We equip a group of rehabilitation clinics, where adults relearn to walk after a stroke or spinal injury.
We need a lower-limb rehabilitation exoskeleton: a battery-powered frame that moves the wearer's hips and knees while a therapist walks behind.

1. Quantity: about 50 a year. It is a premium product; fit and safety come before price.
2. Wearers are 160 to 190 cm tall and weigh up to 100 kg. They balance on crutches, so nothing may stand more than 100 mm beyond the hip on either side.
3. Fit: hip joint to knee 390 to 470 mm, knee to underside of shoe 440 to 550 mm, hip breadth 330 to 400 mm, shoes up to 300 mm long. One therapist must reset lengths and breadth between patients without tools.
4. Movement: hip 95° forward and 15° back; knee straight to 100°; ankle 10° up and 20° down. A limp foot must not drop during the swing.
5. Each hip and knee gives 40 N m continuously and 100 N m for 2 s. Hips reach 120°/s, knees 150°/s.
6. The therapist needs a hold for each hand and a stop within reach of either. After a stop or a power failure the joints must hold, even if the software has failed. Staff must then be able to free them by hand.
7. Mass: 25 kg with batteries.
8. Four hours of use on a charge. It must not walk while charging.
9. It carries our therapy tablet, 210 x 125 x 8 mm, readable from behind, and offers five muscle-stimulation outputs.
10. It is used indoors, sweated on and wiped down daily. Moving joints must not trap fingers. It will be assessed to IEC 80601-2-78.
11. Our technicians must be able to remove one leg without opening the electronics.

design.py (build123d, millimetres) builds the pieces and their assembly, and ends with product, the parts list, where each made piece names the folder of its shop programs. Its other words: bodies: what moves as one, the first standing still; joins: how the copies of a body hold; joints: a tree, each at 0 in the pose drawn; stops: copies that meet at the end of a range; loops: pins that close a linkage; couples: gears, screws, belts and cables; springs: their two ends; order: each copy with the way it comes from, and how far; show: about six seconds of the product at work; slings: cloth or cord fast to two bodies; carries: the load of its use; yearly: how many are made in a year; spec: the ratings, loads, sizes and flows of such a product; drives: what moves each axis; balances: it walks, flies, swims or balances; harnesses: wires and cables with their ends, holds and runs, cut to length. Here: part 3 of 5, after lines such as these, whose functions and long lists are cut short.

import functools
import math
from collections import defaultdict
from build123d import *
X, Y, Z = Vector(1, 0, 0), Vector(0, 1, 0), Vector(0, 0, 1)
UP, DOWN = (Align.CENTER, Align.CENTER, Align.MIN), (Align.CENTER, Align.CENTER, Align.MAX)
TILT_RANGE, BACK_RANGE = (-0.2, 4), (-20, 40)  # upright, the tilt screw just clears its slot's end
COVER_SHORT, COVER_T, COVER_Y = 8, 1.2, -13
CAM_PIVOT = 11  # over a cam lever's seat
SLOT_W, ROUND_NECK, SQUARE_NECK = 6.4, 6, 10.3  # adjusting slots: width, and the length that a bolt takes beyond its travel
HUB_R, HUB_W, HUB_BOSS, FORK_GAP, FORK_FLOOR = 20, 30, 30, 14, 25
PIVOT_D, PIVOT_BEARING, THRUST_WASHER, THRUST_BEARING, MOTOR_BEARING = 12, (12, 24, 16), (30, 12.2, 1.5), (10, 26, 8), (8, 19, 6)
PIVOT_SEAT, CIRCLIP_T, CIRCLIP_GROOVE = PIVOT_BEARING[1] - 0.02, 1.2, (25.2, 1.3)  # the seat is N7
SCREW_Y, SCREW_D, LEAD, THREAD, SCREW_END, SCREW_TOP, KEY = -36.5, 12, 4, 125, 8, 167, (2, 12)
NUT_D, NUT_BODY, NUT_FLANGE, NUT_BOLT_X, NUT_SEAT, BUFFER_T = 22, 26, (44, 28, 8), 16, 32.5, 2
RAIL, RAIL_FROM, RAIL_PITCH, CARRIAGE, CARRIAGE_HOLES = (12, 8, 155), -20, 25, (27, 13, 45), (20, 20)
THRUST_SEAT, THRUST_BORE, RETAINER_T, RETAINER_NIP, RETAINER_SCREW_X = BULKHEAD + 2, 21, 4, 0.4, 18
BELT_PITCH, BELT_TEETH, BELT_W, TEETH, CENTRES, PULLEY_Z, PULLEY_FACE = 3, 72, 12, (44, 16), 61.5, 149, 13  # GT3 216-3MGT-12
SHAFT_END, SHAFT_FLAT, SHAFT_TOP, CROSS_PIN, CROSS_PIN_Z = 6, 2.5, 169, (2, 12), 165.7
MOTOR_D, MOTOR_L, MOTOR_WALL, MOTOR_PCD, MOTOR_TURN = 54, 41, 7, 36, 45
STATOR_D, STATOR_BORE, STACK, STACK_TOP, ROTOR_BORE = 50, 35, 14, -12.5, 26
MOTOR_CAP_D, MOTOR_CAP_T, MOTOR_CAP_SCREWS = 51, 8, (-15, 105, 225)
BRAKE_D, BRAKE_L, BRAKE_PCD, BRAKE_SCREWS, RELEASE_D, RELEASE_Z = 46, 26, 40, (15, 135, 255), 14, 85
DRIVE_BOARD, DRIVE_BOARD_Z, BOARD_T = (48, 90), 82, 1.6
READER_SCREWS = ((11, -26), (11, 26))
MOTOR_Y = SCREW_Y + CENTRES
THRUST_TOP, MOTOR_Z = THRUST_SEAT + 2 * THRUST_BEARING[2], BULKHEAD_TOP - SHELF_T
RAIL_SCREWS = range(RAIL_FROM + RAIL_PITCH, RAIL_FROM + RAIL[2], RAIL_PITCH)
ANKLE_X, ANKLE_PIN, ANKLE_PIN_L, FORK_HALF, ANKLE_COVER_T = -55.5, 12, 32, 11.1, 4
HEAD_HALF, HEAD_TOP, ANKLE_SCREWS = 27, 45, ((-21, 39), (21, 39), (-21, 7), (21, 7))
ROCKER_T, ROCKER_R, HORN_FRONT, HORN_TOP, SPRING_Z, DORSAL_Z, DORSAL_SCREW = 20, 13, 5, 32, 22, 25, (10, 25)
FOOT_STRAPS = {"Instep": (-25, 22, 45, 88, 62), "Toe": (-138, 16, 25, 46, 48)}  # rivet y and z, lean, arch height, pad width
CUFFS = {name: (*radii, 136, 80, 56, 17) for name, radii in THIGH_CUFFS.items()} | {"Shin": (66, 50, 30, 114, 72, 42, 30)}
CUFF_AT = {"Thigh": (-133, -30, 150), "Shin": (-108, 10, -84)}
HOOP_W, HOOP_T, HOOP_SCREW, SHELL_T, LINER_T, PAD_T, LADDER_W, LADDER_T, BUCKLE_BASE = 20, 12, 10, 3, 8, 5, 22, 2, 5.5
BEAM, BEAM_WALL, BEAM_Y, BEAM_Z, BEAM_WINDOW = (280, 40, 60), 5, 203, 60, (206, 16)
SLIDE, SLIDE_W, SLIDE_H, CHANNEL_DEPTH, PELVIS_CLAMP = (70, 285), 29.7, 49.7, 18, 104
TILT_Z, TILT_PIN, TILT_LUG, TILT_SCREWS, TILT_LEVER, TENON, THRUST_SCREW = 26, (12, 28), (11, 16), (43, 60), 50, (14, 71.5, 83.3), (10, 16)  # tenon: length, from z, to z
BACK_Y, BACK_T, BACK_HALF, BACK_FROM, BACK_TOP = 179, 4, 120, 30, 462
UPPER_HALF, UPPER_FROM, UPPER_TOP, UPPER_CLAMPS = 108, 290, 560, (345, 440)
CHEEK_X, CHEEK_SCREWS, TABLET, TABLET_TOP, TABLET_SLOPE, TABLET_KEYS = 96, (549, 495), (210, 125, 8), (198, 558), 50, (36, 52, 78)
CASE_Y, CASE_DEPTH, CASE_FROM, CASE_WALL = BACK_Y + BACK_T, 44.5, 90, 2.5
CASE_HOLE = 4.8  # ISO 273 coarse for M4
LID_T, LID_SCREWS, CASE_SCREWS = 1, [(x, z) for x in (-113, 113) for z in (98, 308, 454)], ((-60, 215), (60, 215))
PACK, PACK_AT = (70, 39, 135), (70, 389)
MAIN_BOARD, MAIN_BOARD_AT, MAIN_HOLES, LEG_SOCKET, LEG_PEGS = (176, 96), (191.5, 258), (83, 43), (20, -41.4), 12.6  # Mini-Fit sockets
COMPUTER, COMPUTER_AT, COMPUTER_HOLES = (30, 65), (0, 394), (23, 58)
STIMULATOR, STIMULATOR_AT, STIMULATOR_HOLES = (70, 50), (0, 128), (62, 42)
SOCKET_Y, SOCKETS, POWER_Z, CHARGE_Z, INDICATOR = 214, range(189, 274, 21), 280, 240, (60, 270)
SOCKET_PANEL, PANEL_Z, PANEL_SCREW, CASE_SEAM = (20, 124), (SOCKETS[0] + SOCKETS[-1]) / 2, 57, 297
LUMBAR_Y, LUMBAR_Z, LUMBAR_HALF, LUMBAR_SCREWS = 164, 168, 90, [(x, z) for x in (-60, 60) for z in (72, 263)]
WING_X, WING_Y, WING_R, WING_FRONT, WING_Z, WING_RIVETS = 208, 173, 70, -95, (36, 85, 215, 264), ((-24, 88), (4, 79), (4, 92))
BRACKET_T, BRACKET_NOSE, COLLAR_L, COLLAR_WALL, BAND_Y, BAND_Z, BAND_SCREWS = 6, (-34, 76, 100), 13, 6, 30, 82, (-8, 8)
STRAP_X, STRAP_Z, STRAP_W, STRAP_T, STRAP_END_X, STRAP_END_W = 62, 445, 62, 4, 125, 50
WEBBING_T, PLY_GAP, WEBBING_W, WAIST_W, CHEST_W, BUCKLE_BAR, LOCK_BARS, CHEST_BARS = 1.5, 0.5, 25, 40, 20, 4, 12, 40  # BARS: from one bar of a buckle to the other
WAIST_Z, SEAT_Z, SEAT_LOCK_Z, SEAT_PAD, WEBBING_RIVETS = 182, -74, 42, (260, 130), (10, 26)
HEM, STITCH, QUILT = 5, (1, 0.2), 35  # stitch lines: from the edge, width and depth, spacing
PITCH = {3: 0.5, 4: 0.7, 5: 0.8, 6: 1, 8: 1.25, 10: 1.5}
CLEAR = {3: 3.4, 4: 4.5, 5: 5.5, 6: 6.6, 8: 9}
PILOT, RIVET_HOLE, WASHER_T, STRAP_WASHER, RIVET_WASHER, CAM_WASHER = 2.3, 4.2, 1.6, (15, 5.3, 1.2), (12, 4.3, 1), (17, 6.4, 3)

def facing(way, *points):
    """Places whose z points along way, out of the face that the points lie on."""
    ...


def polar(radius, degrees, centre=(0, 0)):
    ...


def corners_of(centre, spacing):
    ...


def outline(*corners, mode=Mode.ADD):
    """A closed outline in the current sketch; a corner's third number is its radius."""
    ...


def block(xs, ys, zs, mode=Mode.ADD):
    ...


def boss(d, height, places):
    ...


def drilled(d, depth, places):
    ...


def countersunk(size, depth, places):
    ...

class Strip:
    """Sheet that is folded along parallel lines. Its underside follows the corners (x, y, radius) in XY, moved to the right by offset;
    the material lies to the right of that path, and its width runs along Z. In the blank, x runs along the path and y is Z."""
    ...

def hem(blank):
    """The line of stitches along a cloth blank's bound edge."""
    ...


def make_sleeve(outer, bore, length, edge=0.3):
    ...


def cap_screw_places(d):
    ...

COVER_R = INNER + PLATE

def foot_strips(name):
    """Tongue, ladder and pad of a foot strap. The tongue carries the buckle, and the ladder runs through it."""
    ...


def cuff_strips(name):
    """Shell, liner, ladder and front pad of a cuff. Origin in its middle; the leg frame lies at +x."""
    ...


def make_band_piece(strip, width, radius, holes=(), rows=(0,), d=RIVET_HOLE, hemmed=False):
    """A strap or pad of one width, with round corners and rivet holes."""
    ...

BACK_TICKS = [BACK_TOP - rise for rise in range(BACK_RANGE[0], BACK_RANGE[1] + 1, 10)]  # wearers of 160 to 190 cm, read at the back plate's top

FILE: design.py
def make_upper_plate():
    """Slides on the back plate to suit the wearer's height. The shoulder straps have two mounting heights."""
    with BuildPart() as plate:
        with BuildSketch():
            outline((-UPPER_HALF, UPPER_FROM, 10), (UPPER_HALF, UPPER_FROM, 10), (UPPER_HALF, UPPER_TOP, 10), (-UPPER_HALF, UPPER_TOP, 10))
            with Locations(*[(0, z - sum(BACK_RANGE) / 2) for z in UPPER_CLAMPS]):
                SlotOverall(BACK_RANGE[1] - BACK_RANGE[0] + ROUND_NECK, SLOT_W, rotation=90, mode=Mode.SUBTRACT)
            for side in (1, -1):
                with Locations(*[(side * CHEEK_X, z) for z in CHEEK_SCREWS]):
                    Circle(CLEAR[3] / 2, mode=Mode.SUBTRACT)
                with Locations((side * 59, 360)):  # lightening window behind the cushion
                    RectangleRounded(68, 100, 15, mode=Mode.SUBTRACT)
        extrude(amount=BACK_T)
        countersunk(5, BACK_T, facing(-Z, *[(side * x, z) for side in (1, -1) for x, z in ((STRAP_X, STRAP_Z), (85, 532))]))
        with Locations(*[(20, z) for z in BACK_TICKS]):
            Box(12, 0.3, 0.6, mode=Mode.SUBTRACT)
    return plate.part


TABLET_PLACE = Pos(0, *TABLET_TOP) * Rot(-TABLET_SLOPE, 0, 0) * Pos(0, TABLET[1] / 2, -TABLET[2] / 2)


def make_tablet_cheek(mirrored=False):
    """A gusset whose pocket holds one end of the tablet."""
    length, width, thick = TABLET
    high, low = (tuple((TABLET_PLACE * Pos(0, y, -thick / 2 - 1)).position)[1:] for y in (-width / 2, 15))
    with BuildPart() as cheek:
        with BuildSketch(Plane.YZ.offset(CHEEK_X - 5)):
            outline((BACK_Y, UPPER_TOP - 4), (BACK_Y, CHEEK_SCREWS[1] - 8), (BACK_Y + 14, CHEEK_SCREWS[1] - 8, 4), low, high)
        extrude(amount=10)
        with Locations(TABLET_PLACE * Pos(length / 2 - 7, 0, -0.5)):
            Box(18, width + 4, thick + 4)
        with Locations(TABLET_PLACE):
            Box(length + 0.2, width + 0.2, thick, mode=Mode.SUBTRACT)
            Box(length - 12, width + 6, thick, align=UP, mode=Mode.SUBTRACT)
            Box(length + 6, 16, thick - 1, mode=Mode.SUBTRACT)  # for the tablet's charging plug
        drilled(PILOT, 10, facing(-Y, *[(CHEEK_X, BACK_Y, z) for z in CHEEK_SCREWS]))
        if mirrored:
            mirror(about=Plane.YZ, mode=Mode.REPLACE)
    return cheek.part


MAIN_SCREWS = [(a * MAIN_HOLES[0], b * MAIN_HOLES[1]) for a in (-1, 0, 1) for b in (-1, 1)]
BOARD_POSTS = [(x, MAIN_BOARD_AT[1] + z) for x, z in MAIN_SCREWS] + corners_of(COMPUTER_AT, COMPUTER_HOLES) + corners_of(STIMULATOR_AT, STIMULATOR_HOLES)


def case_outline(inset=0):
    with Locations((0, (CASE_FROM + BACK_TOP) / 2)):
        RectangleRounded(2 * (BACK_HALF - inset), BACK_TOP - CASE_FROM - 2 * inset, 8 - inset)


def make_back_case():
    """Tray for packs and boards, closed by the lid. Its inside is"""
    floor = CASE_Y + CASE_WALL
    with BuildPart() as case:
        with BuildSketch(Plane.XZ.offset(-CASE_Y)):
            case_outline()
        extrude(amount=-CASE_DEPTH)
        with BuildSketch(Plane.XZ.offset(-floor)):
            case_outline(CASE_WALL)
            with Locations(*LID_SCREWS):
                Circle(6, mode=Mode.SUBTRACT)
        extrude(amount=-CASE_DEPTH, mode=Mode.SUBTRACT)
        with BuildSketch(Plane.XZ.offset(-floor)):  # battery trays
            with Locations(PACK_AT, (-PACK_AT[0], PACK_AT[1])):
                Rectangle(PACK[0] + 4.6, PACK[2] + 4.6)
                Rectangle(PACK[0] + 0.4, PACK[2] + 0.4, mode=Mode.SUBTRACT)
        extrude(amount=-12)
        boss(7, MAIN_BOARD_AT[0] - floor, facing(Y, *[(x, floor, z) for x, z in BOARD_POSTS]))
        boss(10, 1.5, facing(Y, *[(x, floor, z) for x, z in CASE_SCREWS]))
        drilled(PILOT, MAIN_BOARD_AT[0] - CASE_Y, facing(Y, *[(x, MAIN_BOARD_AT[0], z) for x, z in BOARD_POSTS]))
        drilled(CASE_HOLE, CASE_DEPTH, facing(-Y, *[(x, CASE_Y, z) for x, z in (*LID_SCREWS, *CASE_SCREWS)]))
        drilled(CLEAR[5], CASE_WALL, facing(-Y, *[(x, CASE_Y, z) for x, z in LUMBAR_SCREWS if z > CASE_FROM]))  # room for screw tips
        boss(17, 7.5, facing(Y, *[(0, CASE_Y, z) for z in UPPER_CLAMPS]))
        drilled(CLEAR[6], 7.5, facing(-Y, *[(0, CASE_Y, z) for z in UPPER_CLAMPS]))
        with BuildSketch(Plane.XZ.offset(-CASE_Y)):  # traps for the nuts of the back's clamp screws
            with Locations(*[(0, z) for z in UPPER_CLAMPS]):
                RegularPolygon(5.25, 6, major_radius=False)
        extrude(amount=-5.6, mode=Mode.SUBTRACT)
        with Locations((0, BEAM_Y, CASE_FROM)):
            Box(*BEAM_WINDOW, 2 * CASE_WALL, mode=Mode.SUBTRACT)
        for z in (PANEL_Z - PANEL_SCREW, PANEL_Z + PANEL_SCREW):  # lugs for the socket panel
            block((BACK_HALF - 10.5, BACK_HALF - 1), (floor, CASE_Y + CASE_DEPTH - 1), (z - 3.5, z + 3.5))
            drilled(PILOT, 11, facing(X, (BACK_HALF, SOCKET_Y, z)))
        with BuildSketch(Plane.YZ.offset(BACK_HALF)):
            with Locations((SOCKET_Y, PANEL_Z)):
                RectangleRounded(SOCKET_PANEL[0] + 0.6, SOCKET_PANEL[1] + 0.6, 3.3)
        extrude(amount=-CASE_WALL, mode=Mode.SUBTRACT)
        with Locations(*[(x, CASE_Y, CASE_SEAM) for x in (-BACK_HALF, BACK_HALF)]):  # seam under the battery room
            Box(1.2, 2 * CASE_DEPTH, 1, mode=Mode.SUBTRACT)
        drilled(16.2, CASE_WALL, facing(-X, *[(-BACK_HALF, SOCKET_Y, z) for z in (POWER_Z, CHARGE_Z)]))
    return case.part


def make_socket_panel():
    """Lies flush in the case's side, with the electrode sockets in it. Origin in its outer face."""
    with BuildPart() as panel:
        with BuildSketch():
            RectangleRounded(*SOCKET_PANEL, 3)
        extrude(amount=-CASE_WALL)
        drilled(12.2, CASE_WALL, facing(Z, *[(0, z - PANEL_Z) for z in SOCKETS]))
        drilled(CLEAR[3], CASE_WALL, facing(Z, (0, -PANEL_SCREW), (0, PANEL_SCREW)))
    return panel.part


def make_case_lid():
    with BuildPart() as lid:
        with BuildSketch():
            case_outline()
            with Locations(*LID_SCREWS):
                Circle(CLEAR[4] / 2, mode=Mode.SUBTRACT)
            with Locations(INDICATOR, (0, 130), (0, 430)):  # vents; the charge lamps and the sounder lie behind the middle ones
                with GridLocations(0, 7, 1, 4):
                    SlotOverall(50, 3, mode=Mode.SUBTRACT)
        extrude(amount=LID_T)
    return lid.part


def make_battery_pad():
    with BuildPart() as pad:
        with BuildSketch():
            RectangleRounded(PACK[0] - 10, PACK[2] - 15, 5)
        extrude(amount=4)
    return pad.part


def make_main_board():
    with BuildPart() as board:
        with BuildSketch():
            RectangleRounded(*MAIN_BOARD, 2)
            with Locations(*MAIN_SCREWS):
                Circle(1.6, mode=Mode.SUBTRACT)
            with Locations(LEG_SOCKET, (-LEG_SOCKET[0], LEG_SOCKET[1])):  # pegs of the leg sockets
                with GridLocations(LEG_PEGS, 0, 2, 1):
                    Circle(1.5, mode=Mode.SUBTRACT)
        extrude(amount=BOARD_T)
    return board.part


def make_lumbar_plate():
    """Stands off the back plate; the corset wings slide behind it"""
    with BuildPart() as plate:
        with BuildSketch():
            outline((-LUMBAR_HALF, 64, 20), (LUMBAR_HALF, 64, 20), (LUMBAR_HALF, 270, 20), (-LUMBAR_HALF, 270, 20))
            with Locations(*LUMBAR_SCREWS):
                Circle(CLEAR[4] / 2, mode=Mode.SUBTRACT)
            with Locations((0, LUMBAR_Z)):
                with GridLocations(LUMBAR_HALF, 0, 2, 1):  # lightening windows behind the cushions
                    SlotOverall(140, 40, rotation=90, mode=Mode.SUBTRACT)
        extrude(amount=2)
    return plate.part


# Moulded cushions: width, height, thickness, corner radii at -x and +x
CUSHIONS = {"Back": (104, 132, 26, 26, 26), "Lumbar": (88, 176, 28, 30, 30), "Wing": (166, 224, 30, 78, 45)}
CORNER_PAD = (136, 28, 62)  # height, thickness, angle


def make_cushion(name):
    width, height, thick, front, rear = CUSHIONS[name]
    with BuildPart() as cushion:
        with BuildSketch():
            outline((-width / 2, -height / 2, front), (width / 2, -height / 2, rear), (width / 2, height / 2, rear), (-width / 2, height / 2, front))
        extrude(amount=thick)
        fillet(cushion.faces().sort_by(Axis.Z)[-1].edges(), thick - 3)
    return cushion.part


def make_corner_cushion():
    """Lines the wing's bend, about whose axis it is drawn."""
    (height, thick, angle), r = CORNER_PAD, WING_R - SHELL_T
    with BuildPart() as cushion:
        with BuildSketch(Plane.XZ.rotated((0, 0, -angle / 2))):
            outline((r, -height / 2), (r, height / 2), (r - thick, height / 2, thick - 3), (r - thick, -height / 2, thick - 3))
        revolve(axis=Axis.Z, revolution_arc=angle)
    return cushion.part


def turned_back(before, last, free):
    """Webbing that comes from before turns left round a buckle's bar at last, and its free end runs back on it. Gives these corners and the bar's place."""
    end, r = Location(Plane(Vector(last), Vector(last) - Vector(before[:2]), Z)), BUCKLE_BAR / 2
    corners = ((r, 0, r), (r, BUCKLE_BAR, r), (-3, BUCKLE_BAR, 3), (-9, PLY_GAP, 3), (-free, PLY_GAP))
    return [(*tuple((end * Pos(x, y)).position)[:2], *radius) for x, y, *radius in corners], end * Pos(0, r)


def buckled(*corners, free):
    """A strip of webbing that ends in a buckle, and the buckle's place."""
    back, place = turned_back(*corners[-2:], free)
    return Strip(WEBBING_T, *corners[:-1], *back), place


STRAP_Y, ON_WING, BAND_X, HANGER_TOP = BACK_Y - BACK_T - STRAP_T, WING_X + WEBBING_T, WING_X + BRACKET_T, BAND_Z + 17
WING = Strip(SHELL_T, (SLIDE[0], WING_Y), (WING_X, WING_Y, WING_R), (WING_X, WING_FRONT))
SHOULDER = Strip(STRAP_T, (STRAP_Y, STRAP_Z - 15), (STRAP_Y, 580, 26), (14, 262, 150), (-115, 127, 22), (-96, 86))
STRAP_SEAMS = range(round(SHOULDER.flats[1][0]) + QUILT // 2, round(SHOULDER.flats[1][1]) - HEM, QUILT)
STRAP_END, LOOP_X = Location(Plane.YZ) * SHOULDER.at(SHOULDER.length - 16), STRAP_END_X + STRAP_END_W / 2 + 6
STRAP_LOOP = Strip(WEBBING_T, (STRAP_END_X - 15, -STRAP_T), (LOOP_X + STRAP_T / 2, -STRAP_T, STRAP_T / 2), (LOOP_X + STRAP_T / 2, 0, STRAP_T / 2), (STRAP_END_X - 15, 0))
STRAP_TAIL, TAIL_LOCK = buckled((ON_WING, 100), (ON_WING, 0, 7.5), (LOOP_X + LOCK_BARS, 0), free=54)
TAIL_PLACE = Location(Plane(STRAP_END.position, X, -STRAP_END.x_axis.direction))
CHEST_STRAP, CHEST_LOCK = buckled((-62, WEBBING_T), (-CHEST_BARS / 2, WEBBING_T), free=38)
# The waist belt's halves hang open on the wings, folded back. Buckled, they span 170 to 460 mm between the wings' front edges.
WAIST_BELT, WAIST_LOCK = buckled((ON_WING, WING_Y - WING_R), (ON_WING, WING_FRONT + 5, 6.5), (ON_WING + 13, WING_FRONT + 5, 6.5), (ON_WING + 13, 45), free=100)
SEAT_HANGER, _ = buckled((BAND_X + WEBBING_T, HANGER_TOP), (BAND_X + WEBBING_T, SEAT_LOCK_Z + LOCK_BARS), free=HANGER_TOP - SEAT_LOCK_Z - LOCK_BARS)
SEAT_SIDE = [(-SEAT_PAD[0] / 2 - 15, SEAT_Z, 25), (-BAND_X - WEBBING_T, 12, 25)]
SEAT_END, SEAT_LOCK = turned_back(SEAT_SIDE[-1], (-BAND_X - WEBBING_T, SEAT_LOCK_Z), 90)
SEAT_BAND = Strip(WEBBING_T, *[(-x, *rest) for x, *rest in (SEAT_SIDE + SEAT_END)[::-1]], *SEAT_SIDE, *SEAT_END)
WEBBING_SPOTS = [(place * strip.at(run)).position for place, strip in ((TAIL_PLACE, STRAP_TAIL), (Pos(0, 0, WAIST_Z), WAIST_BELT)) for run in WEBBING_RIVETS]


def make_corset_wing(mirrored=False):
    low, waist_low, waist_high, high = WING_Z
    side = WING.flats[1][0]
    with BuildPart() as wing:
        with BuildSketch(mode=Mode.PRIVATE) as blank:
            outline((0, waist_low, 10), (side + 6, waist_low, 8), (side + 36, low, 30), (WING.length, low, 80), (WING.length, high, 80),
                    (side + 56, high, 40), (side + 10, waist_high, 20), (0, waist_high, 10))
            with Locations(*[(WING.length + WING_FRONT - y, z) for y, z in (*WING_RIVETS, *[(spot.Y, spot.Z) for spot in WEBBING_SPOTS])]):
                Circle(RIVET_HOLE / 2, mode=Mode.SUBTRACT)
            with Locations(*[(WING.length + WING_FRONT - BAND_Y, BAND_Z + z) for z in BAND_SCREWS]):  # room for screw tips
                Circle(CLEAR[5] / 2, mode=Mode.SUBTRACT)
        WING.fold(blank.sketch)
        if mirrored:
            mirror(about=Plane.XY, mode=Mode.REPLACE)
    return wing.part


def make_shoulder_strap(mirrored=False):
    """Padded webbing, cut on an S: in toward the breastbone, then out to the corset."""
    _, chest, waist, _ = SHOULDER.flats
    course = [(0, STRAP_X, STRAP_W, 8), (chest[0] + 25, STRAP_X, STRAP_W, 250), (chest[1] - 25, 33, STRAP_W, 250),
              (waist[0] + 14, 33, STRAP_W, 35), (waist[1] - 6, STRAP_END_X, STRAP_END_W, 15), (SHOULDER.length, STRAP_END_X, STRAP_END_W, 8)]
    with BuildPart() as strap:
        with BuildSketch(mode=Mode.PRIVATE) as blank:
            outline(*[(run, x - width / 2, r) for run, x, width, r in course], *[(run, x + width / 2, r) for run, x, width, r in course[::-1]])
            with Locations((15, STRAP_X)):
                Circle(CLEAR[5] / 2, mode=Mode.SUBTRACT)
        SHOULDER.fold(blank.sketch)
        with BuildSketch(mode=Mode.PRIVATE) as stitches:
            with Locations(*[(run, STRAP_X) for run in STRAP_SEAMS]):
                Rectangle(STITCH[0], 3 * STRAP_W)
            add(Face(blank.face().outer_wire().offset_2d(-HEM)), mode=Mode.INTERSECT)
            add(hem(blank.sketch))
        SHOULDER.fold(stitches.sketch, (STRAP_T - STITCH[1], STRAP_T + 1), Mode.SUBTRACT)
        if mirrored:
            mirror(about=Plane.XY, mode=Mode.REPLACE)
    return strap.part


def make_strap_loop():
    """Sewn on both faces of the shoulder strap's end, round the fixed bar of its ladder lock."""
    return make_band_piece(STRAP_LOOP, WEBBING_W, 3)


def make_strap_tail():
    return make_band_piece(STRAP_TAIL, WEBBING_W, 3, WEBBING_RIVETS)


def make_waist_belt():
    return make_band_piece(WAIST_BELT, WAIST_W, 3, WEBBING_RIVETS)


def make_chest_strap():
    return make_band_piece(CHEST_STRAP, CHEST_W, 3)


def make_seat_hanger():
    runs = [HANGER_TOP - BAND_Z + z for z in BAND_SCREWS]
    return make_band_piece(SEAT_HANGER, WEBBING_W, 3, runs + [SEAT_HANGER.length - run for run in runs], d=CLEAR[5])


def make_seat_band():
    """Hangs under the seat bones, behind the hip axis. Its free ends take up what a narrower pelvis leaves slack."""
    return make_band_piece(SEAT_BAND, WEBBING_W, 3)


def make_seat_pad():
    with BuildPart() as pad:
        with BuildSketch() as blank:
            SlotOverall(*SEAT_PAD)
        extrude(amount=STRAP_T)
        with BuildSketch(Plane.XY.offset(STRAP_T)):
            add(hem(blank.sketch))
        extrude(amount=-STITCH[1], mode=Mode.SUBTRACT)
    return pad.part


# ======================================================================== Bought parts
def make_screw(kind, d, length):
    """Origin in the face that bears on the work; a countersunk screw's in its top."""
    r, tip = d / 2, 0.1 * d
    head = {"cap": [(0.75 * d + 0.5, 0), (0.75 * d + 0.5, d, 0.1 * d), (0, d)],
            "button": [(0.875 * d if d > 5 else 0.95 * d, 0), (0.875 * d if d > 5 else 0.95 * d, 0.1 * d), (0.6 * d, 0.55 * d, 0.3 * d), (0, 0.55 * d)],
            "countersunk": [(1.12 * d, 0), (0, 0)],
            "tapping": [(0.95 * d, 0), (0.95 * d, 0.83 * d, 0.35 * d), (0, 0.83 * d)]}[kind]
    with BuildPart() as screw:
        with BuildSketch(Plane.XZ):
            outline((0, -length), (r - tip, -length), (r, tip - length), (r, -0.62 * d if kind == "countersunk" else 0), *head)
        revolve(axis=Axis.Z)
        with BuildSketch(Plane.XY.offset(head[-1][1])):
            RegularPolygon(0.4 * d if kind == "cap" else 0.32 * d, 6, major_radius=False)
        extrude(amount=-0.35 * d, mode=Mode.SUBTRACT)
    return screw.part


def make_nut(d, flats, height):
    with BuildPart() as nut:
        with BuildSketch():
            RegularPolygon(flats / 2, 6, major_radius=False)
        extrude(amount=height)
        Hole(d / 2)
    return nut.part


def make_dome_nut():
    """DIN 1587 M5."""
    with BuildPart() as nut:
        add(make_nut(5, 8, 4))
        with BuildSketch(Plane.XZ):
            outline((2.5, 4), (3.8, 4), (3.8, 10, 3.6), (0, 10), (0, 7.5), (2.5, 7.5))
        revolve(axis=Axis.Z)
    return nut.part


def make_rivet(grip):
    with BuildPart() as rivet:
        with BuildSketch(Plane.XZ):
            outline((0, 2.4), (3.5, 2.4, 2.3), (3.5, 0), (2, 0), (2, -grip), (3.5, -grip), (3.5, -grip - 2.4, 2.3), (0, -grip - 2.4))
        revolve(axis=Axis.Z)
    return rivet.part


def make_dowel(d, length):
    with BuildPart() as dowel:
        Cylinder(d / 2, length, align=UP)
        chamfer(dowel.edges().filter_by(GeomType.CIRCLE), 0.1 * d)
    return dowel.part


def make_set_screw(d, length):
    with BuildPart() as screw:
        Cylinder(d / 2, length, align=DOWN)
        with BuildSketch():
            RegularPolygon(d / 4, 6, major_radius=False)
        extrude(amount=-0.4 * d, mode=Mode.SUBTRACT)
    return screw.part


def make_thrust_screw():
    """Origin in the flat of its swivel ball."""
    d, length = THRUST_SCREW
    with BuildPart() as screw:
        with BuildSketch(Plane.XZ):
            outline((0, 0), (0.3 * d, 0), (0.35 * d, 1), (d / 2, 2), (d / 2, length), (0, length))
        revolve(axis=Axis.Z)
        with BuildSketch(Plane.XY.offset(length)):
            RegularPolygon(d / 4, 6, major_radius=False)
        extrude(amount=-0.4 * d, mode=Mode.SUBTRACT)
    return screw.part


def make_ring(bearing, outer):
    bore, outside, width = bearing
    between = bore + 0.32 * (outside - bore)
    return make_sleeve(outside, between + 0.2, width) if outer else make_sleeve(between, bore, width, 0)


def make_circlip():
    r = CIRCLIP_GROOVE[0] / 2
    with BuildPart() as circlip:
        with BuildSketch():
            Circle(r)
            with Locations((0.6, 0)):
                Circle(r - 2, mode=Mode.SUBTRACT)
            outline((0, 0), polar(2 * r, -17), polar(2 * r, 17), mode=Mode.SUBTRACT)
            with Locations(*[polar(r - 2.6, angle) for angle in (-21, 21)]):
                Circle(1.9)
                Circle(1, mode=Mode.SUBTRACT)
        extrude(amount=CIRCLIP_T)
    return circlip.part


def make_ankle_bush():
    with BuildPart() as bush:
        Cylinder(10, 1, align=UP)
        Cylinder(ANKLE_PIN / 2 + 1, 8, align=DOWN)
        Hole(ANKLE_PIN / 2 + 0.025)
    return bush.part


def make_key():
    """DIN 6885 A; origin under its middle, its length along x."""
    with BuildPart() as key:
        with BuildSketch():
            SlotOverall(KEY[1], KEY[0])
        extrude(amount=KEY[0])
    return key.part


KEY_PLACE = Location(Plane((SCREW_END / 2 - 1.2, 0, THRUST_TOP - THRUST_SEAT + 1.5 + KEY[1] / 2), Z, X))
NUT_THREAD = (PULLEY_Z + PULLEY_FACE - 2 - THRUST_SEAT, SCREW_TOP - THRUST_SEAT)


def make_ball_screw():
    """Origin in the shoulder that seats on the thrust bearings. Its end has a keyway, M8 x 1 for the lock nut, and a socket to hold it by."""
    r, journal, end, step, top = SCREW_D / 2, THRUST_BEARING[0] / 2, SCREW_END / 2, THRUST_TOP - THRUST_SEAT - 0.6, NUT_THREAD[1]
    with BuildPart() as screw:
        with BuildSketch(Plane.XZ):
            outline((0, -THREAD), (r - 0.6, -THREAD), (r, 0.6 - THREAD), (r, 0), (journal, 0), (journal, step), (end, step), (end, top - 0.4), (end - 0.4, top), (0, top))
        revolve(axis=Axis.Z)
        with BuildSketch(Plane(KEY_PLACE)):
            SlotOverall(KEY[1], KEY[0])
        extrude(amount=KEY[0], mode=Mode.SUBTRACT)
        with BuildSketch(Plane.XY.offset(top)):
            RegularPolygon(1.5, 6, major_radius=False)
        extrude(amount=-3, mode=Mode.SUBTRACT)
    return screw.part


def make_ball_nut():
    flange, flats, thick = NUT_FLANGE
    with BuildPart() as nut:
        with BuildSketch():
            Circle(flange / 2)
            Rectangle(flange, flats, mode=Mode.INTERSECT)
        extrude(amount=thick)
        countersunk(5, thick, facing(Z, *[(x, 0, thick) for x in (-NUT_BOLT_X, NUT_BOLT_X)]))
        Cylinder(NUT_D / 2 - 0.01, NUT_BODY, align=DOWN)
        Hole(SCREW_D / 2)
    return nut.part


def make_rail():
    width, height, length = RAIL
    with BuildPart() as rail:
        block((-width / 2, width / 2), (0, height), (RAIL_FROM, RAIL_FROM + length))
        drilled(2, length, facing(-Z, *[(x, 5.5, RAIL_FROM) for x in (-width / 2, width / 2)]))
        drilled(3, 7, facing(-Y, *[(0, 0, z) for z in RAIL_SCREWS]))
    return rail.part


CARRIAGE_SCREWS = corners_of((0, 0), CARRIAGE_HOLES)


def make_carriage():
    width, height, length = CARRIAGE
    with BuildPart() as carriage:
        block((-width / 2, width / 2), (3, height), (-length / 2, length / 2))
        block((-RAIL[0] / 2 - 0.05, RAIL[0] / 2 + 0.05), (0, RAIL[1] + 0.05), (-length, length), Mode.SUBTRACT)
        boss(1.9, length, facing(Z, *[(x, 5.5, -length / 2) for x in (-RAIL[0] / 2, RAIL[0] / 2)]))  # the ball rows
        drilled(3, 4, facing(Y, *[(x, height, z) for x, z in CARRIAGE_SCREWS]))
    return carriage.part


def pitch_radius(teeth):
    return teeth * BELT_PITCH / (2 * math.pi)


def pulley_outline(teeth):
    tip = pitch_radius(teeth) - 0.38
    Circle(tip)
    with PolarLocations(tip, teeth):
        SlotOverall(2.6, 2.1, mode=Mode.SUBTRACT)


def make_screw_pulley():
    """Keyed; the lock nut clamps its hub on the thrust bearings' inner rings. Origin under the teeth."""
    with BuildPart() as pulley:
        with BuildSketch():
            pulley_outline(TEETH[0])
        extrude(amount=PULLEY_FACE)
        Cylinder(7.2, PULLEY_Z - THRUST_TOP, align=DOWN)
        Hole(SCREW_END / 2)
        block((0, SCREW_END / 2 + 1), (-KEY[0] / 2, KEY[0] / 2), (-PULLEY_FACE, PULLEY_FACE), Mode.SUBTRACT)
    return pulley.part


def make_motor_pulley():
    with BuildPart() as pulley:
        with BuildSketch():
            pulley_outline(TEETH[1])
        extrude(amount=PULLEY_FACE)
        boss(2 * pitch_radius(TEETH[1]) + 3, 1, facing(Z, (0, 0, -1), (0, 0, PULLEY_FACE)))
        Cylinder(CROSS_PIN[1] / 2, SHAFT_TOP - PULLEY_Z, align=UP)
        Hole(SHAFT_END / 2)
        drilled(*CROSS_PIN, facing(X, (CROSS_PIN[1] / 2, 0, CROSS_PIN_Z - PULLEY_Z)))
    return pulley.part


BELT_SLANT = math.asin((pitch_radius(TEETH[0]) - pitch_radius(TEETH[1])) / CENTRES)


def belt_point(run, out):
    """A point of the belt, measured both ways from the far side of the large pulley, and outward from the pitch line."""
    large, small = map(pitch_radius, TEETH)
    wrap, span, s = large * (math.pi / 2 + BELT_SLANT), CENTRES * math.cos(BELT_SLANT), abs(run)
    if s < wrap + span:
        x, y = polar(max(s - wrap, 0), -math.degrees(BELT_SLANT), polar(large + out, 180 - math.degrees(min(s, wrap) / large)))
    else:
        x, y = polar(small + out, 90 - math.degrees(BELT_SLANT + (s - wrap - span) / small), (CENTRES, 0))
    return x, y * math.copysign(1, run)


def make_belt():
    """Large pulley at the origin, small pulley toward +x."""
    large, small = (pitch_radius(teeth) + 0.8 for teeth in TEETH)
    a, b = polar(large, 90 - math.degrees(BELT_SLANT)), polar(small, 90 - math.degrees(BELT_SLANT), (CENTRES, 0))
    tooth = [(-1, -0.36), (-0.5, -1.4), (0.5, -1.4), (1, -0.36)]
    with BuildPart() as belt:
        with BuildSketch():
            with BuildLine():
                Line(a, b)
                ThreePointArc(b, (CENTRES + small, 0), (b[0], -b[1]))
                Line((b[0], -b[1]), (a[0], -a[1]))
                ThreePointArc((a[0], -a[1]), (-large, 0), a)
            make_face()
            outline(*[belt_point((k - BELT_TEETH // 2) * BELT_PITCH + run, out) for k in range(BELT_TEETH) for run, out in tooth], mode=Mode.SUBTRACT)
        extrude(amount=BELT_W)
    return belt.part


MOTOR_LEADS = (-29.3, -36)  # y and z where the leads leave their block


def make_stator():
    low = STACK_TOP - STACK
    with BuildPart() as stator:
        with BuildSketch(Plane.XZ):
            outline((STATOR_BORE / 2, low), (STATOR_D / 2, low), (STATOR_D / 2, STACK_TOP), (STATOR_BORE / 2, STACK_TOP))
            outline((18.8, low - 5, 1.2), (23.2, low - 5, 1.2), (23.2, STACK_TOP + 4, 1.2), (18.8, STACK_TOP + 4, 1.2))  # end windings and Hall board
        revolve(axis=Axis.Z)
        with Locations((0, 0, low)):
            with PolarLocations(STATOR_BORE / 2, 18):
                Box(2.4, 1.2, STACK, align=UP, mode=Mode.SUBTRACT)
        block((-3.5, 3.5), (-31, -21), (low - 5, low - 2.5))
        block((-3.5, 3.5), (-31, -27.5), (MOTOR_LEADS[1], low - 2.5))
    return stator.part


def make_rotor():
    r = STATOR_BORE / 2 - 0.6
    with BuildPart() as rotor:
        with BuildSketch(Plane.XY.offset(STACK_TOP + 2)):
            Circle(r)
            Circle(ROTOR_BORE / 2, mode=Mode.SUBTRACT)
            with PolarLocations(r, 20):
                Rectangle(4, 0.5, mode=Mode.SUBTRACT)
        extrude(amount=-STACK - 4)
    return rotor.part

def make_brake_body():
    """Flange, armature and coil; the flange lies on z = 0. A quarter turn of the winged knob lifts the armature without power; it is drawn fixed"""
    screws, reach = [polar(BRAKE_PCD / 2, a) for a in BRAKE_SCREWS], COVER_R + COVER_T
    with BuildPart() as brake:
        Cylinder(BRAKE_D / 2, BRAKE_L, align=DOWN)
        with Locations(Rot(0, 0, -MOTOR_TURN) * Location(Plane((0, reach, RELEASE_Z - MOTOR_Z + MOTOR_L), Z, Y))):
            Cylinder(RELEASE_D / 2 - 0.7, reach - BRAKE_PCD / 2, align=DOWN)
            Box(RELEASE_D - 2, 3, 4, align=UP)
        drilled(BRAKE_D, 4.2, facing(Z, (0, 0, -2)))
        boss(5, 8, facing(-Z, *screws))
        drilled(3.2, BRAKE_L, facing(Z, *screws))
        drilled(11.5, BRAKE_L, facing(Z, (0, 0, 0)))
    return brake.part


def make_brake_disc():
    with BuildPart() as disc:
        boss(33, 4, facing(-Z, (0, 0, -2.1)))
        boss(10.5, 8, facing(-Z, (0, 0, -2.1)))
        with BuildSketch():
            Circle(SHAFT_END / 2)
            with Locations((SHAFT_FLAT + 0.02, 0)):
                Rectangle(2, SHAFT_END, align=(Align.MIN, Align.CENTER), mode=Mode.SUBTRACT)
        extrude(amount=-BRAKE_L, mode=Mode.SUBTRACT)
    return disc.part


READER_T, TIE_MOUNT_H = 6, 3.5


def make_encoder_reader():
    """Origin on the joint's axis in the mounting face."""
    with BuildPart() as reader:
        with BuildSketch():
            Circle(33)
            Circle(HUB_BOSS / 2 + 1, mode=Mode.SUBTRACT)
            outline((6, -30), (33, -30), (33, 30), (6, 30), mode=Mode.INTERSECT)
        extrude(amount=-READER_T)
        drilled(3, READER_T, facing(Z, *READER_SCREWS))
    return reader.part


def make_cam_stud(length):
    """Stud, cross pin and thrust washer of a cam lever; origin under the washer."""
    with BuildPart() as stud:
        Cylinder(7, 3, align=UP)
        boss(6, length + 11, facing(Z, (0, 0, -length)))
        boss(9, 17, facing(Y, (0, -8.5, CAM_PIVOT)))
    return stud.part


def make_cam_nut():
    """Tapped sleeve, cross pin and thrust washer of a cam lever."""
    with BuildPart() as nut:
        Cylinder(7, 3, align=UP)
        Cylinder(4.2, 14, align=UP)
        boss(9, 17, facing(Y, (0, -8.5, CAM_PIVOT)))
        Hole(3)
    return nut.part


def make_carriage_bolt(length):
    """DIN 603 M6. Its square neck rides in a slot."""
    with BuildPart() as bolt:
        with BuildSketch(Plane.XZ):
            outline((0, 3.5), (3.5, 3.5, 9), (8, 0.4), (8, 0), (2.7, 0), (2.7, 18 - length), (3, 18 - length), (3, 0.6 - length), (2.4, -length), (0, -length))
        revolve(axis=Axis.Z)
        with BuildSketch():
            RectangleRounded(6, 6, 0.2)
        extrude(amount=-4)
    return bolt.part


def make_cam_handle():
    with BuildPart() as handle:
        with BuildSketch(Plane.XZ):
            with Locations((0, CAM_PIVOT)):
                Circle(8)
            outline((0, 12), (22, 12, 30), (48, 5, 30), (66, 7, 1.5), (66, 11, 1.5), (48, 10, 30), (22, 18.5, 30), (0, 18.5))
            with Locations((0, CAM_PIVOT)):
                Circle(4.5, mode=Mode.SUBTRACT)
        extrude(amount=7.5, both=True)
        block((-9, 6), (-4.4, 4.4), (0, 20), Mode.SUBTRACT)
    return handle.part


def make_ratchet_buckle():
    """The ladder runs along x between base and pawl."""
    with BuildPart() as buckle:
        with BuildSketch(Plane.XZ):
            outline((-13, 0), (13, 0), (13, 8), (27, 11, 1), (27, 15, 1), (4, 19, 8), (-22, 14, 2), (-22, 10, 1), (-13, 8))
        extrude(amount=LADDER_W / 2 + 3, both=True)
        block((-30, 30), (-LADDER_W / 2 - 0.2, LADDER_W / 2 + 0.2), (BUCKLE_BASE, BUCKLE_BASE + LADDER_T), Mode.SUBTRACT)
        block((-16, 6), (-8, 8), (13, 22), Mode.SUBTRACT)
        boss(5, LADDER_W + 8, facing(Y, (0, -LADDER_W / 2 - 4, 13)))
        drilled(4, BUCKLE_BASE, facing(-Z, (0, 0, 0)))
    return buckle.part


def make_ladder(name):
    """The toothed strap of a ratchet buckle, as it lies round the limb."""
    strip = cuff_strips(name)[2] if name in CUFFS else foot_strips(name)[1]
    with BuildPart() as ladder:
        add(make_band_piece(strip, LADDER_W, 8, [10]))
        with Locations(*[strip.at(run) for start, end, _ in strip.flats[1:] for run in range(int(start) + 3, int(end) - 4, 5)]):
            Box(2.5, LADDER_W - 8, 1.6, mode=Mode.SUBTRACT)
    return ladder.part


def make_tie_mount():
    """Self-adhesive; the tie passes under its bridge along y."""
    with BuildPart() as mount:
        Box(12, 12, 1, align=UP)
        Box(7, 4, TIE_MOUNT_H, align=UP)
        block((-1.6, 1.6), (-2, 2), (1, TIE_MOUNT_H - 1), Mode.SUBTRACT)
    return mount.part


def adjuster(width, reach):
    """The bar that webbing turns round, at the origin along z, and the nose that pinches its free end. The cheeks run on toward +x."""
    half, r = width / 2 + 0.5, BUCKLE_BAR / 2
    with BuildSketch(Plane.XY.offset(half), Plane.XY.offset(-half - 3)) as cheeks:
        outline((-16, -r - 1, r), (reach, -r - 1, r), (reach, r + 1, r), (-16, r + 1, r))
    extrude(cheeks.sketch, amount=3)
    Cylinder(r, 2 * half)
    block((-14, -11), (PLY_GAP + WEBBING_T - r - 0.2, r + 1), (-half, half))


def make_ladder_lock():
    with BuildPart() as lock:
        adjuster(WEBBING_W, LOCK_BARS + 3)
        with Locations((LOCK_BARS, 0)):
            Cylinder(BUCKLE_BAR / 2, WEBBING_W + 1)
    return lock.part


def buckle_case(width, start, end, thick):
    """The case of a side release buckle, notched where the prongs are squeezed."""
    with BuildSketch(Plane.XZ) as shape:
        outline(*[(x, z * (width / 2 + 3.5), 2) for x, z in ((start, -1), (end, -1), (end, 1), (start, 1))])
        with Locations(*[((start + end) / 2, side * 0.65 * width) for side in (1, -1)]):
            Circle(0.3 * width, mode=Mode.SUBTRACT)
    extrude(shape.sketch, amount=thick / 2, both=True)


def make_chest_buckle():
    with BuildPart() as buckle:
        adjuster(CHEST_W, 9)
        mirror(about=Plane.YZ.offset(CHEST_BARS / 2))
        buckle_case(CHEST_W, 5, CHEST_BARS - 5, 7)
    return buckle.part


def make_waist_socket():
    with BuildPart() as socket:
        adjuster(WAIST_W, 9)
        buckle_case(WAIST_W, 5, 50, 12)
        block((11, 50), (-3.7, 3.7), (-WAIST_W / 2, WAIST_W / 2), Mode.SUBTRACT)
    return socket.part


def make_waist_plug():
    half = WAIST_W / 2
    with BuildPart() as plug:
        adjuster(WAIST_W, 9)
        block((5, 12), (-6, 6), (-half - 3.5, half + 3.5))
        with BuildSketch(Plane.XZ):
            outline((12, -2), (44, -2, 1), (44, 2, 1), (12, 2))
            for side in (1, -1):
                outline(*[(x, side * (half + z)) for x, z in ((12, -3.5), (44, -5), (44, -2), (32, 3), (23.5, 3), (23.5, -0.3), (12, -0.3))])
        extrude(amount=3.5, both=True)
    return plug.part


def make_panel_part(neck, bezel, height, behind, panel):
    r = neck / 2
    with BuildPart() as part:
        with BuildSketch(Plane.XZ):
            outline((0, height - 1), (0.6 * r, height - 1), (0.6 * r, height), (bezel / 2, height, 1.2), (bezel / 2, 0), (r, 0), (r, -panel),
                    (r + 0.5, -panel), (r, -panel - 2.5), (r, -behind), (0, -behind))
        revolve(axis=Axis.Z)
    return part.part


def make_slab(length, width, thick, radius):
    with BuildPart() as slab:
        with BuildSketch():
            RectangleRounded(length, width, radius)
        extrude(amount=thick / 2, both=True)
    return slab.part


def make_tablet():
    """Its three keys stand on the upper edge."""
    length, width, thick = TABLET
    with BuildPart() as tablet:
        add(make_slab(*TABLET, 8))
        with Locations((0, 0, thick / 2)):  # screen
            Box(172, 108, 0.6, mode=Mode.SUBTRACT)
        with BuildSketch(Plane.XZ.offset(width / 2)):
            with Locations(*[(x, 0) for x in TABLET_KEYS]):
                SlotOverall(14, 3)
        extrude(amount=1.5)
    return tablet.part


def make_module(size, holes, height):
    """A bought circuit module: its board, and the room that its parts take."""
    with BuildPart() as module:
        with BuildSketch():
            RectangleRounded(*size, 3)
            with GridLocations(*holes, 2, 2):
                Circle(1.55, mode=Mode.SUBTRACT)
        extrude(amount=BOARD_T)
        Box(holes[0] - 8, holes[1] - 8, height, align=UP)
    return module.part


# ======================================================================== Parts list
BLACK, AL7075, AL6061, AL5052, STAINLESS = "#1b1b1e anodised", "aluminium 7075-T6", "aluminium 6061-T6", "aluminium 5052-H32", "stainless steel 304"
SIDES = {"left": 1, "right": -1}


def both(*names):
    return [f"{name} {side}" for name in names for side in SIDES]


MADE = [
    (AL7075, BLACK, [*both("Hip plate", "Knee plate", "Ankle head", "Foot bracket", "Sole plate", "Corset bracket", "Pelvic slide"), "Hip lever", "Knee lever", "Hip arm", "Shank",
                     "Shank bar", "Lock block", "Lock pad", "Ankle rocker", "Ankle cover", "Thigh hoop", "Shin hoop", "Back plate", "Upright"]),
    (AL7075, "aluminium", ["Bulkhead", "Knee bulkhead", "Nut carrier", "Thigh saddle", "Shin saddle"]),
    (AL6061, BLACK, ["Hip front plate", "Knee front plate", "End spacer", "Knee spacer", "Spring cap", "Pelvic beam", "Upper plate"]),
    (AL6061, "aluminium", ["Board bridge", "Motor housing", "Motor cap", "Cuff spacer"]),
    (AL5052, BLACK, ["Hip cover", "Knee cover", "Shank cover", "Case lid", "Lumbar plate"]),
    ("stainless steel 303", "stainless steel", ["Bearing spacer", "Rotor shaft", "Tapped lock pad"]),
    (STAINLESS, "stainless steel", ["Connecting rod", "Clamp pad", "Clamp nut"]),
    ("alloy steel 42CrMo4", "phosphated steel", ["Pivot pin", "Crank pin", "Stop pin", "Neck sleeve", "Bearing retainer"]),  # bought quenched and tempered
    (STAINLESS, "black paint", ["Handle foot", "Handle tube", "Toe ear"]),
    ("PA12", "black plastic", ["Hip band", "Knee band", "Knee shutter", "End cap", "Cable jaw", "Heel cheek", "Arm cap", "Back case", "Socket panel",
                               *both("Hip guard", "Inner arm cover", "Outer arm cover", "Handle head", "Handle lid", "Tablet cheek")]),
    ("ABS", "black plastic", ["Thigh shell", "Shin shell", *both("Corset wing")]),
    ("PP", "#2c2e33 plastic", ["Instep tongue", "Toe tongue", "Heel loop"]),
    ("fabric", "#1c1c20 fabric", ["Thigh pad", "Shin pad", "Instep pad", "Toe pad", *both("Shoulder strap"), "Strap loop", "Strap tail", "Chest strap", "Waist belt",
                                  "Seat hanger", "Seat band", "Seat pad"]),
    ("foam", "#1c1c20 fabric", ["Thigh liner", "Shin liner"]),  # cloth-faced sheet
    ("foam", "#141416 plastic", ["Back cushion", "Lumbar cushion", "Wing cushion", "Corner cushion"]),  # self-skinning polyurethane
    ("foam", "dark grey foam", ["Battery pad"]),
    ("rubber", "black rubber", [*both("Tread"), "Nut buffer"]),
    ("silicone", "grey silicone", ["Thermal pad"]),
    ("FR4", "green", ["Drive board", "Main board"]),
]
pieces = {name: {"folder": name.lower().replace(" ", "_"), "material": material, "finish": finish} for material, finish, names in MADE for name in names}


def bought(what, material, finish, grams, **more):
    return {"bought": what, "material": material, "finish": finish, "grams": grams, **more}


def thread(d, start, end, male=False, pitch=None):
    return {"male": male, "d": d, "pitch": pitch or PITCH[d], "from": list(start), "to": list(end)}


BALL_SCREW = "ball screw and nut 12 x 4, thread 125 long, end machined, 6 kN"
GUIDE = "profile rail and long carriage miniature 12 (MGN12H), 155 long, tapped from below, 3.72 kN, 5.88 kN static"
MOTOR = "frameless torque motor 50 x 14, bore 26, 24 V, 10 A, 0.42 N m, 4600 rpm, 0.17 ohm, Hall sensors"
BRAKE = "spring-applied brake 1 N m, 24 V, 8 W, D bore 6, 46 x 26, flange, with hand release"
ENCODER = "absolute magnetic encoder ring and reader 39, bore 30, 5 V, PWM"
RATCHET = "ratchet buckle with ladder strap 22 mm"
CAM_STUDS, CARRIAGE_BOLTS = {"Cam stud": 20, "Cam rod": 70, "Cam lock": 80}, {"Shank": 40, "Cuff": 90}
pieces |= {
    "Ankle spring": {"folder": "ankle_spring", "material": "spring steel", "finish": "phosphated steel"},
    "Ball screw": bought(BALL_SCREW, "bearing steel", "bright steel", 120, threads=[thread(SCREW_D, (0, 0, -THREAD), (0, 0, 0), True, LEAD), thread(8, *[(0, 0, z) for z in NUT_THREAD], True, 1)]),
    "Ball nut": bought(BALL_SCREW, "bearing steel", "grey steel", 110, threads=[thread(SCREW_D, (0, 0, -NUT_BODY), (0, 0, NUT_FLANGE[2]), pitch=LEAD)]),
    "Rail": bought(GUIDE, "bearing steel", "ground steel", 101, threads=[thread(3, (0, 0, z), (0, 7, z)) for z in RAIL_SCREWS]),
    "Carriage": bought(GUIDE, "bearing steel", "ground steel", 54, threads=[thread(3, (x, CARRIAGE[1], z), (x, CARRIAGE[1] - 4, z)) for x, z in CARRIAGE_SCREWS]),
    "Stator": bought(MOTOR, "laminated silicon steel and copper", "copper", 114),
    "Rotor": bought(MOTOR, "steel ring with neodymium magnets", "nickel", 49),
    "Brake": bought(BRAKE, "mild steel S235", "zinc steel", 230),
    "Brake disc": bought(BRAKE, "steel hub, disc with linings", "black linings", 13),
    "Encoder ring": bought(ENCODER, "magnetised ferrite on steel", "dark grey steel", 8),
    "Encoder reader": bought(ENCODER, "potted circuit board", "black plastic", 10, threads=[thread(3, (*at, 0), (*at, -READER_T)) for at in READER_SCREWS]),
    "Belt": bought("timing belt round-tooth GT3 3 mm, 12 wide, endless, 216 long, 72 teeth, 240 N", "rubber", "black rubber", 6, flexible=True),
    "Screw pulley": bought("timing pulley GT3 3 mm, 44 teeth, 12 mm belt, bore 8 with keyway", "aluminium 6061", "aluminium", 43),
    "Motor pulley": bought("timing pulley GT3 3 mm, 16 teeth, 12 mm belt, flanged, bore 6 with cross hole", "aluminium 6061", "aluminium", 7),
    **{f"Motor bearing {ring}": {"bought": "BEARING 698"} for ring in ("inner", "outer")},
    **{f"{name} bearing {ring}": bought(what, "bearing steel", "bright steel", grams) for name, what, rings in (
        ("Pivot", "needle roller bearing with inner ring NKI 12/16, 12 x 24 x 16", (11, 22)),
        ("Thrust", "angular contact ball bearing 7000 B, 10 x 26 x 8, sealed, matched for preload", (6, 13))) for ring, grams in zip(("inner", "outer"), rings)},
    "Thrust washer": bought("thrust washer 12 x 30 x 1.5, oiled", "sintered bronze", "bronze", 6),
    "Circlip": bought("internal circlip DIN 472 24 x 1.2", "spring steel", "blackened steel", 1.4, flexible=True),
    "Key": bought("parallel key DIN 6885 A 2 x 2 x 12", "steel C45", "bright steel", 0.4),
    "Cross pin": bought("spring pin ISO 8752 2 x 12", "spring steel", "blackened steel", 0.2),
    "Rod bush": bought("wrapped plain bush 12 x 14 x 5", "bronze with PTFE lining", "bronze", 1.6),
    "Ankle bush": bought("flanged composite bush 12 x 14 x 9, flange 20", "steel with PTFE lining", "bronze", 4),
    "Ankle pin": bought("hardened dowel pin ISO 8734 12 x 32", "bearing steel", "ground steel", 28),
    "Dowel pin": bought("hardened dowel pin ISO 8734 3 x 10", "bearing steel", "ground steel", 0.55),
    "Thrust screw": bought("ball-ended thrust screw M10 x 16, flattened swivel ball, locking patch", "steel 12.9", "blackened steel", 7,
                           threads=[thread(THRUST_SCREW[0], (0, 0, 2), (0, 0, THRUST_SCREW[1]), True)]),
    "Dorsal stop": bought("stop screw M10 x 25, socket head, end hardened and ground flat", "steel 12.9", "blackened steel", 27,
                          threads=[thread(DORSAL_SCREW[0], (0, 0, -DORSAL_SCREW[1]), (0, 0, 0), True)]),
    "Large washer": bought("large washer ISO 7093 M6", "stainless steel", "stainless steel", 3),
    "Strap washer": bought("large washer ISO 7093 M5", "stainless steel", "stainless steel", 1.5),
    "Rivet washer": bought("large washer ISO 7093 M4", "stainless steel", "stainless steel", 0.8),
    "Cam washer": bought("thick washer DIN 7349 M6", "stainless steel", "stainless steel", 4.6),
    "Tie mount": bought("self-adhesive cable tie mount 12 x 12", "PA6", "black plastic", 0.3),
    "Lumbar spacer": bought("spacer sleeve 8 x 4.3 x 13", "aluminium", "aluminium", 1),
    **{name: bought(f"cam lever M6 x {length}", "stainless steel", "stainless steel", 14 + length // 5, threads=[thread(6, (0, 0, -length), (0, 0, 0), True)]) for name, length in CAM_STUDS.items()},
    **{f"{name} handle": bought(f"cam lever M6 x {length}", "aluminium", "black paint", 18) for name, length in CAM_STUDS.items()},
    "Cam nut": bought("cam lever, tapped M6", "stainless steel", "stainless steel", 12, threads=[thread(6, (0, 0, 0), (0, 0, 14))]),
    "Cam nut handle": bought("cam lever, tapped M6", "aluminium", "black paint", 18),
    **{f"{name} bolt": bought(f"carriage bolt M6 x {length}, DIN 603, A2", "stainless steel", "stainless steel", 4 + length // 6, threads=[thread(6, (0, 0, -length), (0, 0, 18 - length), True)])
       for name, length in CARRIAGE_BOLTS.items()},
    "Ratchet buckle": bought(RATCHET, "PA6-GF30 and aluminium", "#3a3d44 plastic", 22, threads=[thread(4, (0, 0, 0), (0, 0, BUCKLE_BASE))]),
    **{f"{name} ladder": bought(RATCHET, "PA6", "#2c2e33 plastic", 8) for name in (*CUFF_AT, *FOOT_STRAPS)},
    "Ladder lock": bought("ladder lock buckle for 25 mm webbing, 3 kN", "steel", "blackened steel", 16),
    **{f"Waist {half}": bought(f"{half} of a side release buckle for 40 mm webbing, adjustable, 1 kN", "acetal", "black plastic", 14) for half in ("plug", "socket")},
    "Chest buckle": bought("side release buckle for 20 mm webbing, adjustable at both ends", "acetal", "black plastic", 6),
    "Grip": bought("handlebar grip 22 x 32 x 108, open ends", "rubber", "black rubber", 50),
    "Stop button": bought("emergency stop button 16 mm, latching, normally closed, 30 V 2 A", "plastic", "red plastic", 12),
    "Command button": bought("push button 8 mm, momentary, 30 V 0.1 A", "stainless steel", "stainless steel", 3),
    "Power button": bought("latching push switch 16 mm, 36 V 3 A", "stainless steel", "stainless steel", 14),
    "Charge socket": bought("panel socket 16 mm, 2 poles, 48 V 10 A", "nickel-plated brass", "nickel", 16),
    "Electrode socket": bought("medical push-pull panel socket 12 mm, 2 poles", "plastic", "light grey plastic", 4),
    "Battery pack": bought("lithium-ion battery pack 7S2P 18650, 25.55 V 5.7 Ah, 30 A, with protection board, thermal cut-out and thermistor", "cells in shrink sleeve", "blue plastic", 720),
    "Computer module": bought("single-board computer 65 x 30, 5 V 2 W, Bluetooth and WLAN", "circuit board", "green plastic", 11),
    "Stimulator module": bought("isolated muscle stimulator module, 5 channels, 5 V 2 W", "circuit board", "green plastic", 35),
    "Tablet": bought("tablet 8 inch, 1280 x 800, with its own battery", "aluminium and glass", "grey aluminium", 330),
    **{name: {"bought": size} for name, size in (
        ("Collar screw", "ISO4026 M4x6"), ("Eversion screw", "ISO4026 M8x10"), ("Screw lock nut", "ISO4035 M8x1"), ("Stop lock nut", "ISO4035 M10"),
        ("Nut", "ISO4032 M6"), ("Dome nut", "DIN1587 M5"), ("Washer", "ISO7089 M8"), ("Small washer", "ISO7089 M6"),
        ("Tilt pin", "ISO2338 12x28"), ("Short rivet", "RIVET 4x5"), ("Middle rivet", "RIVET 4x6"), ("Pivot rivet", "RIVET 4x7"), ("Long rivet", "RIVET 4x9"))},
}
pieces["Spring cap"]["threads"] = [thread(14, (0, 0, -7), (0, 0, -2), True, 1)]
for name in both("Ankle head"):
    pieces[name]["threads"] = [thread(14, (0, -HEAD_HALF, SPRING_Z), (0, -18, SPRING_Z), pitch=1), thread(DORSAL_SCREW[0], (0, HEAD_HALF, DORSAL_Z), (0, 16, DORSAL_Z))]
# Screws and nuts in metal, but for those of the settings, go in with threadlocker.
SCREW_KINDS = {"cap": "ISO4762 M", "button": "ISO7380 M", "countersunk": "ISO10642 M", "tapping": "TAPPING "}

# ======================================================================== Places, bodies, joints and order
places, bodies = defaultdict(list), defaultdict(list, back=[])
joins, joints, stops, loops, couples, drives, springs, slings, harnesses = ([] for _ in range(9))


class Bench:
    """A sub-assembly in a frame of its own. It names each copy, and notes its place, its body and its step of the order."""

    def __init__(self, name, frame, body, steps=None):
        self.name, self.frame, self.body, self.steps = name, frame, body, [] if steps is None else steps

    def moved(self, place=Location(), body=None):
        return Bench(self.name, self.frame * place, body or self.body, self.steps)

    def aside(self, name, place=Location(), body=None):
        return Bench(f"{self.name} {name}", self.frame * place, body or self.body)

    def at(self, *point):
        return [round(v, 3) for v in (self.frame * Pos(*point)).position]

    def way(self, *direction):
        return [round(v, 6) for v in (self.frame * Pos(Vector(*direction).normalized())).position - self.frame.position]

    def path(self, *moves):
        return [[round(v * move.length, 3) for v in self.way(move)] for move in moves]

    def copy(self, piece, place, body=None):
        places[piece].append(self.frame * place)
        bodies[body or self.body].append(f"{piece}-{len(places[piece])}")
        return bodies[body or self.body][-1]

    def step(self, names, source=None, travel=80, **more):
        self.steps.append({"put": names, **({"from": self.way(source), "travel": travel} if source else {}), **more})
        return names

    def put(self, piece, place=Location(), source=None, travel=80, join=None, **more):
        name = self.step([self.copy(piece, place)], source, travel, **more)[0]
        if join:
            joins.append([name, *join])
        return name

    def fit(self, piece, place, travel=40, join=None):
        """Puts a piece on along its own z."""
        return self.put(piece, place, place.z_axis.direction, travel, join)

    def screws(self, kind, d, length, spots, finish="stainless steel"):
        piece = ("Long tapping screw" if length > 10 else "Tapping screw") if kind == "tapping" else f"{kind.capitalize()} screw M{d}x{length}"
        pieces.setdefault(piece, {"bought": f"{SCREW_KINDS[kind]}{d}x{length}", "finish": finish})
        batches = defaultdict(list)
        for spot in spots:
            batches[tuple(round(v, 6) for v in spot.z_axis.direction)].append(self.copy(piece, spot))
        return [name for source, names in batches.items() for name in self.step(names, source, length + 25)]

    def tapping(self, spots, length=9.5):
        return self.screws("tapping", 2.9, length, spots)

    def rivet(self, size, place):
        """A rivet through a strap, with a washer under its head."""
        self.fit("Rivet washer", place)
        self.fit(f"{size} rivet", place * Pos(0, 0, RIVET_WASHER[2]))

    def bearing(self, name, place, source, inner=None, outer=None, travel=60):
        return self.step([self.copy(f"{name} bearing inner", place, inner), self.copy(f"{name} bearing outer", place, outer)], source, travel)

    def cam(self, kind, point, out, handle, lever=None):
        place = Location(Plane(point, handle, out))
        return self.step([self.copy(f"Cam {kind}", place), self.copy(f"Cam {kind} handle", place, lever)], out, 100 if kind in ("rod", "lock") else 40)[0]

    def mount(self, on, point, out, along, bundle):
        """Sticks a tie mount on a copy, and gives the hold of the bundle that is tied to it."""
        place = Location(Plane(point, along, out))
        return {"tie": self.fit("Tie mount", place, join=(on, "glue")), "at": self.at(Vector(point) + out * (TIE_MOUNT_H + bundle / 2)), "along": self.way(along)}

    def take(self, group, source=None, travel=120):
        self.steps.append({"group": group.name, "steps": group.steps})
        self.step(["@" + group.name], source, travel)

    def joint(self, name, kind, on, moves, point, axis, span=None, **more):
        joints.append({"name": name, "type": kind, "on": on, "moves": moves, "at": self.at(point), "axis": self.way(axis), **({"range": list(span)} if span else {}), **more})


def stop_both(joint, span, *between):
    stops.extend({"joint": joint, "at": end, "between": list(between)} for end in span)


def raised(side):
    """The hip lifts the foot off the floor before the leg is adjusted."""
    return {f"{side} hip": 20}


def from_pose(span, drawn):
    return [end - drawn for end in span]


def build_motor(drive):
    motor = drive.aside("motor", Pos(0, MOTOR_Y, MOTOR_Z) * Rot(0, 0, MOTOR_TURN))
    rotor = motor.aside("rotor", Rot(0, 0, 90 - MOTOR_TURN), f"{drive.name} rotor")
    shaft = rotor.put("Rotor shaft")
    magnets = rotor.put("Rotor", source=-Z, join=(shaft, "glue"))
    for z, source in ((-MOTOR_WALL, Z), (MOTOR_CAP_T - MOTOR_L - MOTOR_BEARING[2], -Z)):
        joins.append([rotor.bearing("Motor", Pos(0, 0, z), source, outer=drive.body)[0], shaft, "press"])
    housing = motor.put("Motor housing")
    stator = motor.put("Stator", source=-Z, join=(housing, "glue"))
    motor.take(rotor, -Z)
    motor.put("Motor cap", source=-Z)
    motor.screws("button", 3, 6, cap_screw_places(MOTOR_D))
    drive.brake = motor.step([motor.copy("Brake", Pos(0, 0, -MOTOR_L)), rotor.copy("Brake disc", Pos(0, 0, -MOTOR_L))], -Z)[0]
    motor.screws("button", 3, 30, facing(-Z, *[(*polar(BRAKE_PCD / 2, a), -MOTOR_L - BRAKE_L) for a in BRAKE_SCREWS]))
    drive.motor, drive.housing, drive.stator, drive.magnets = motor, housing, stator, magnets
    return motor
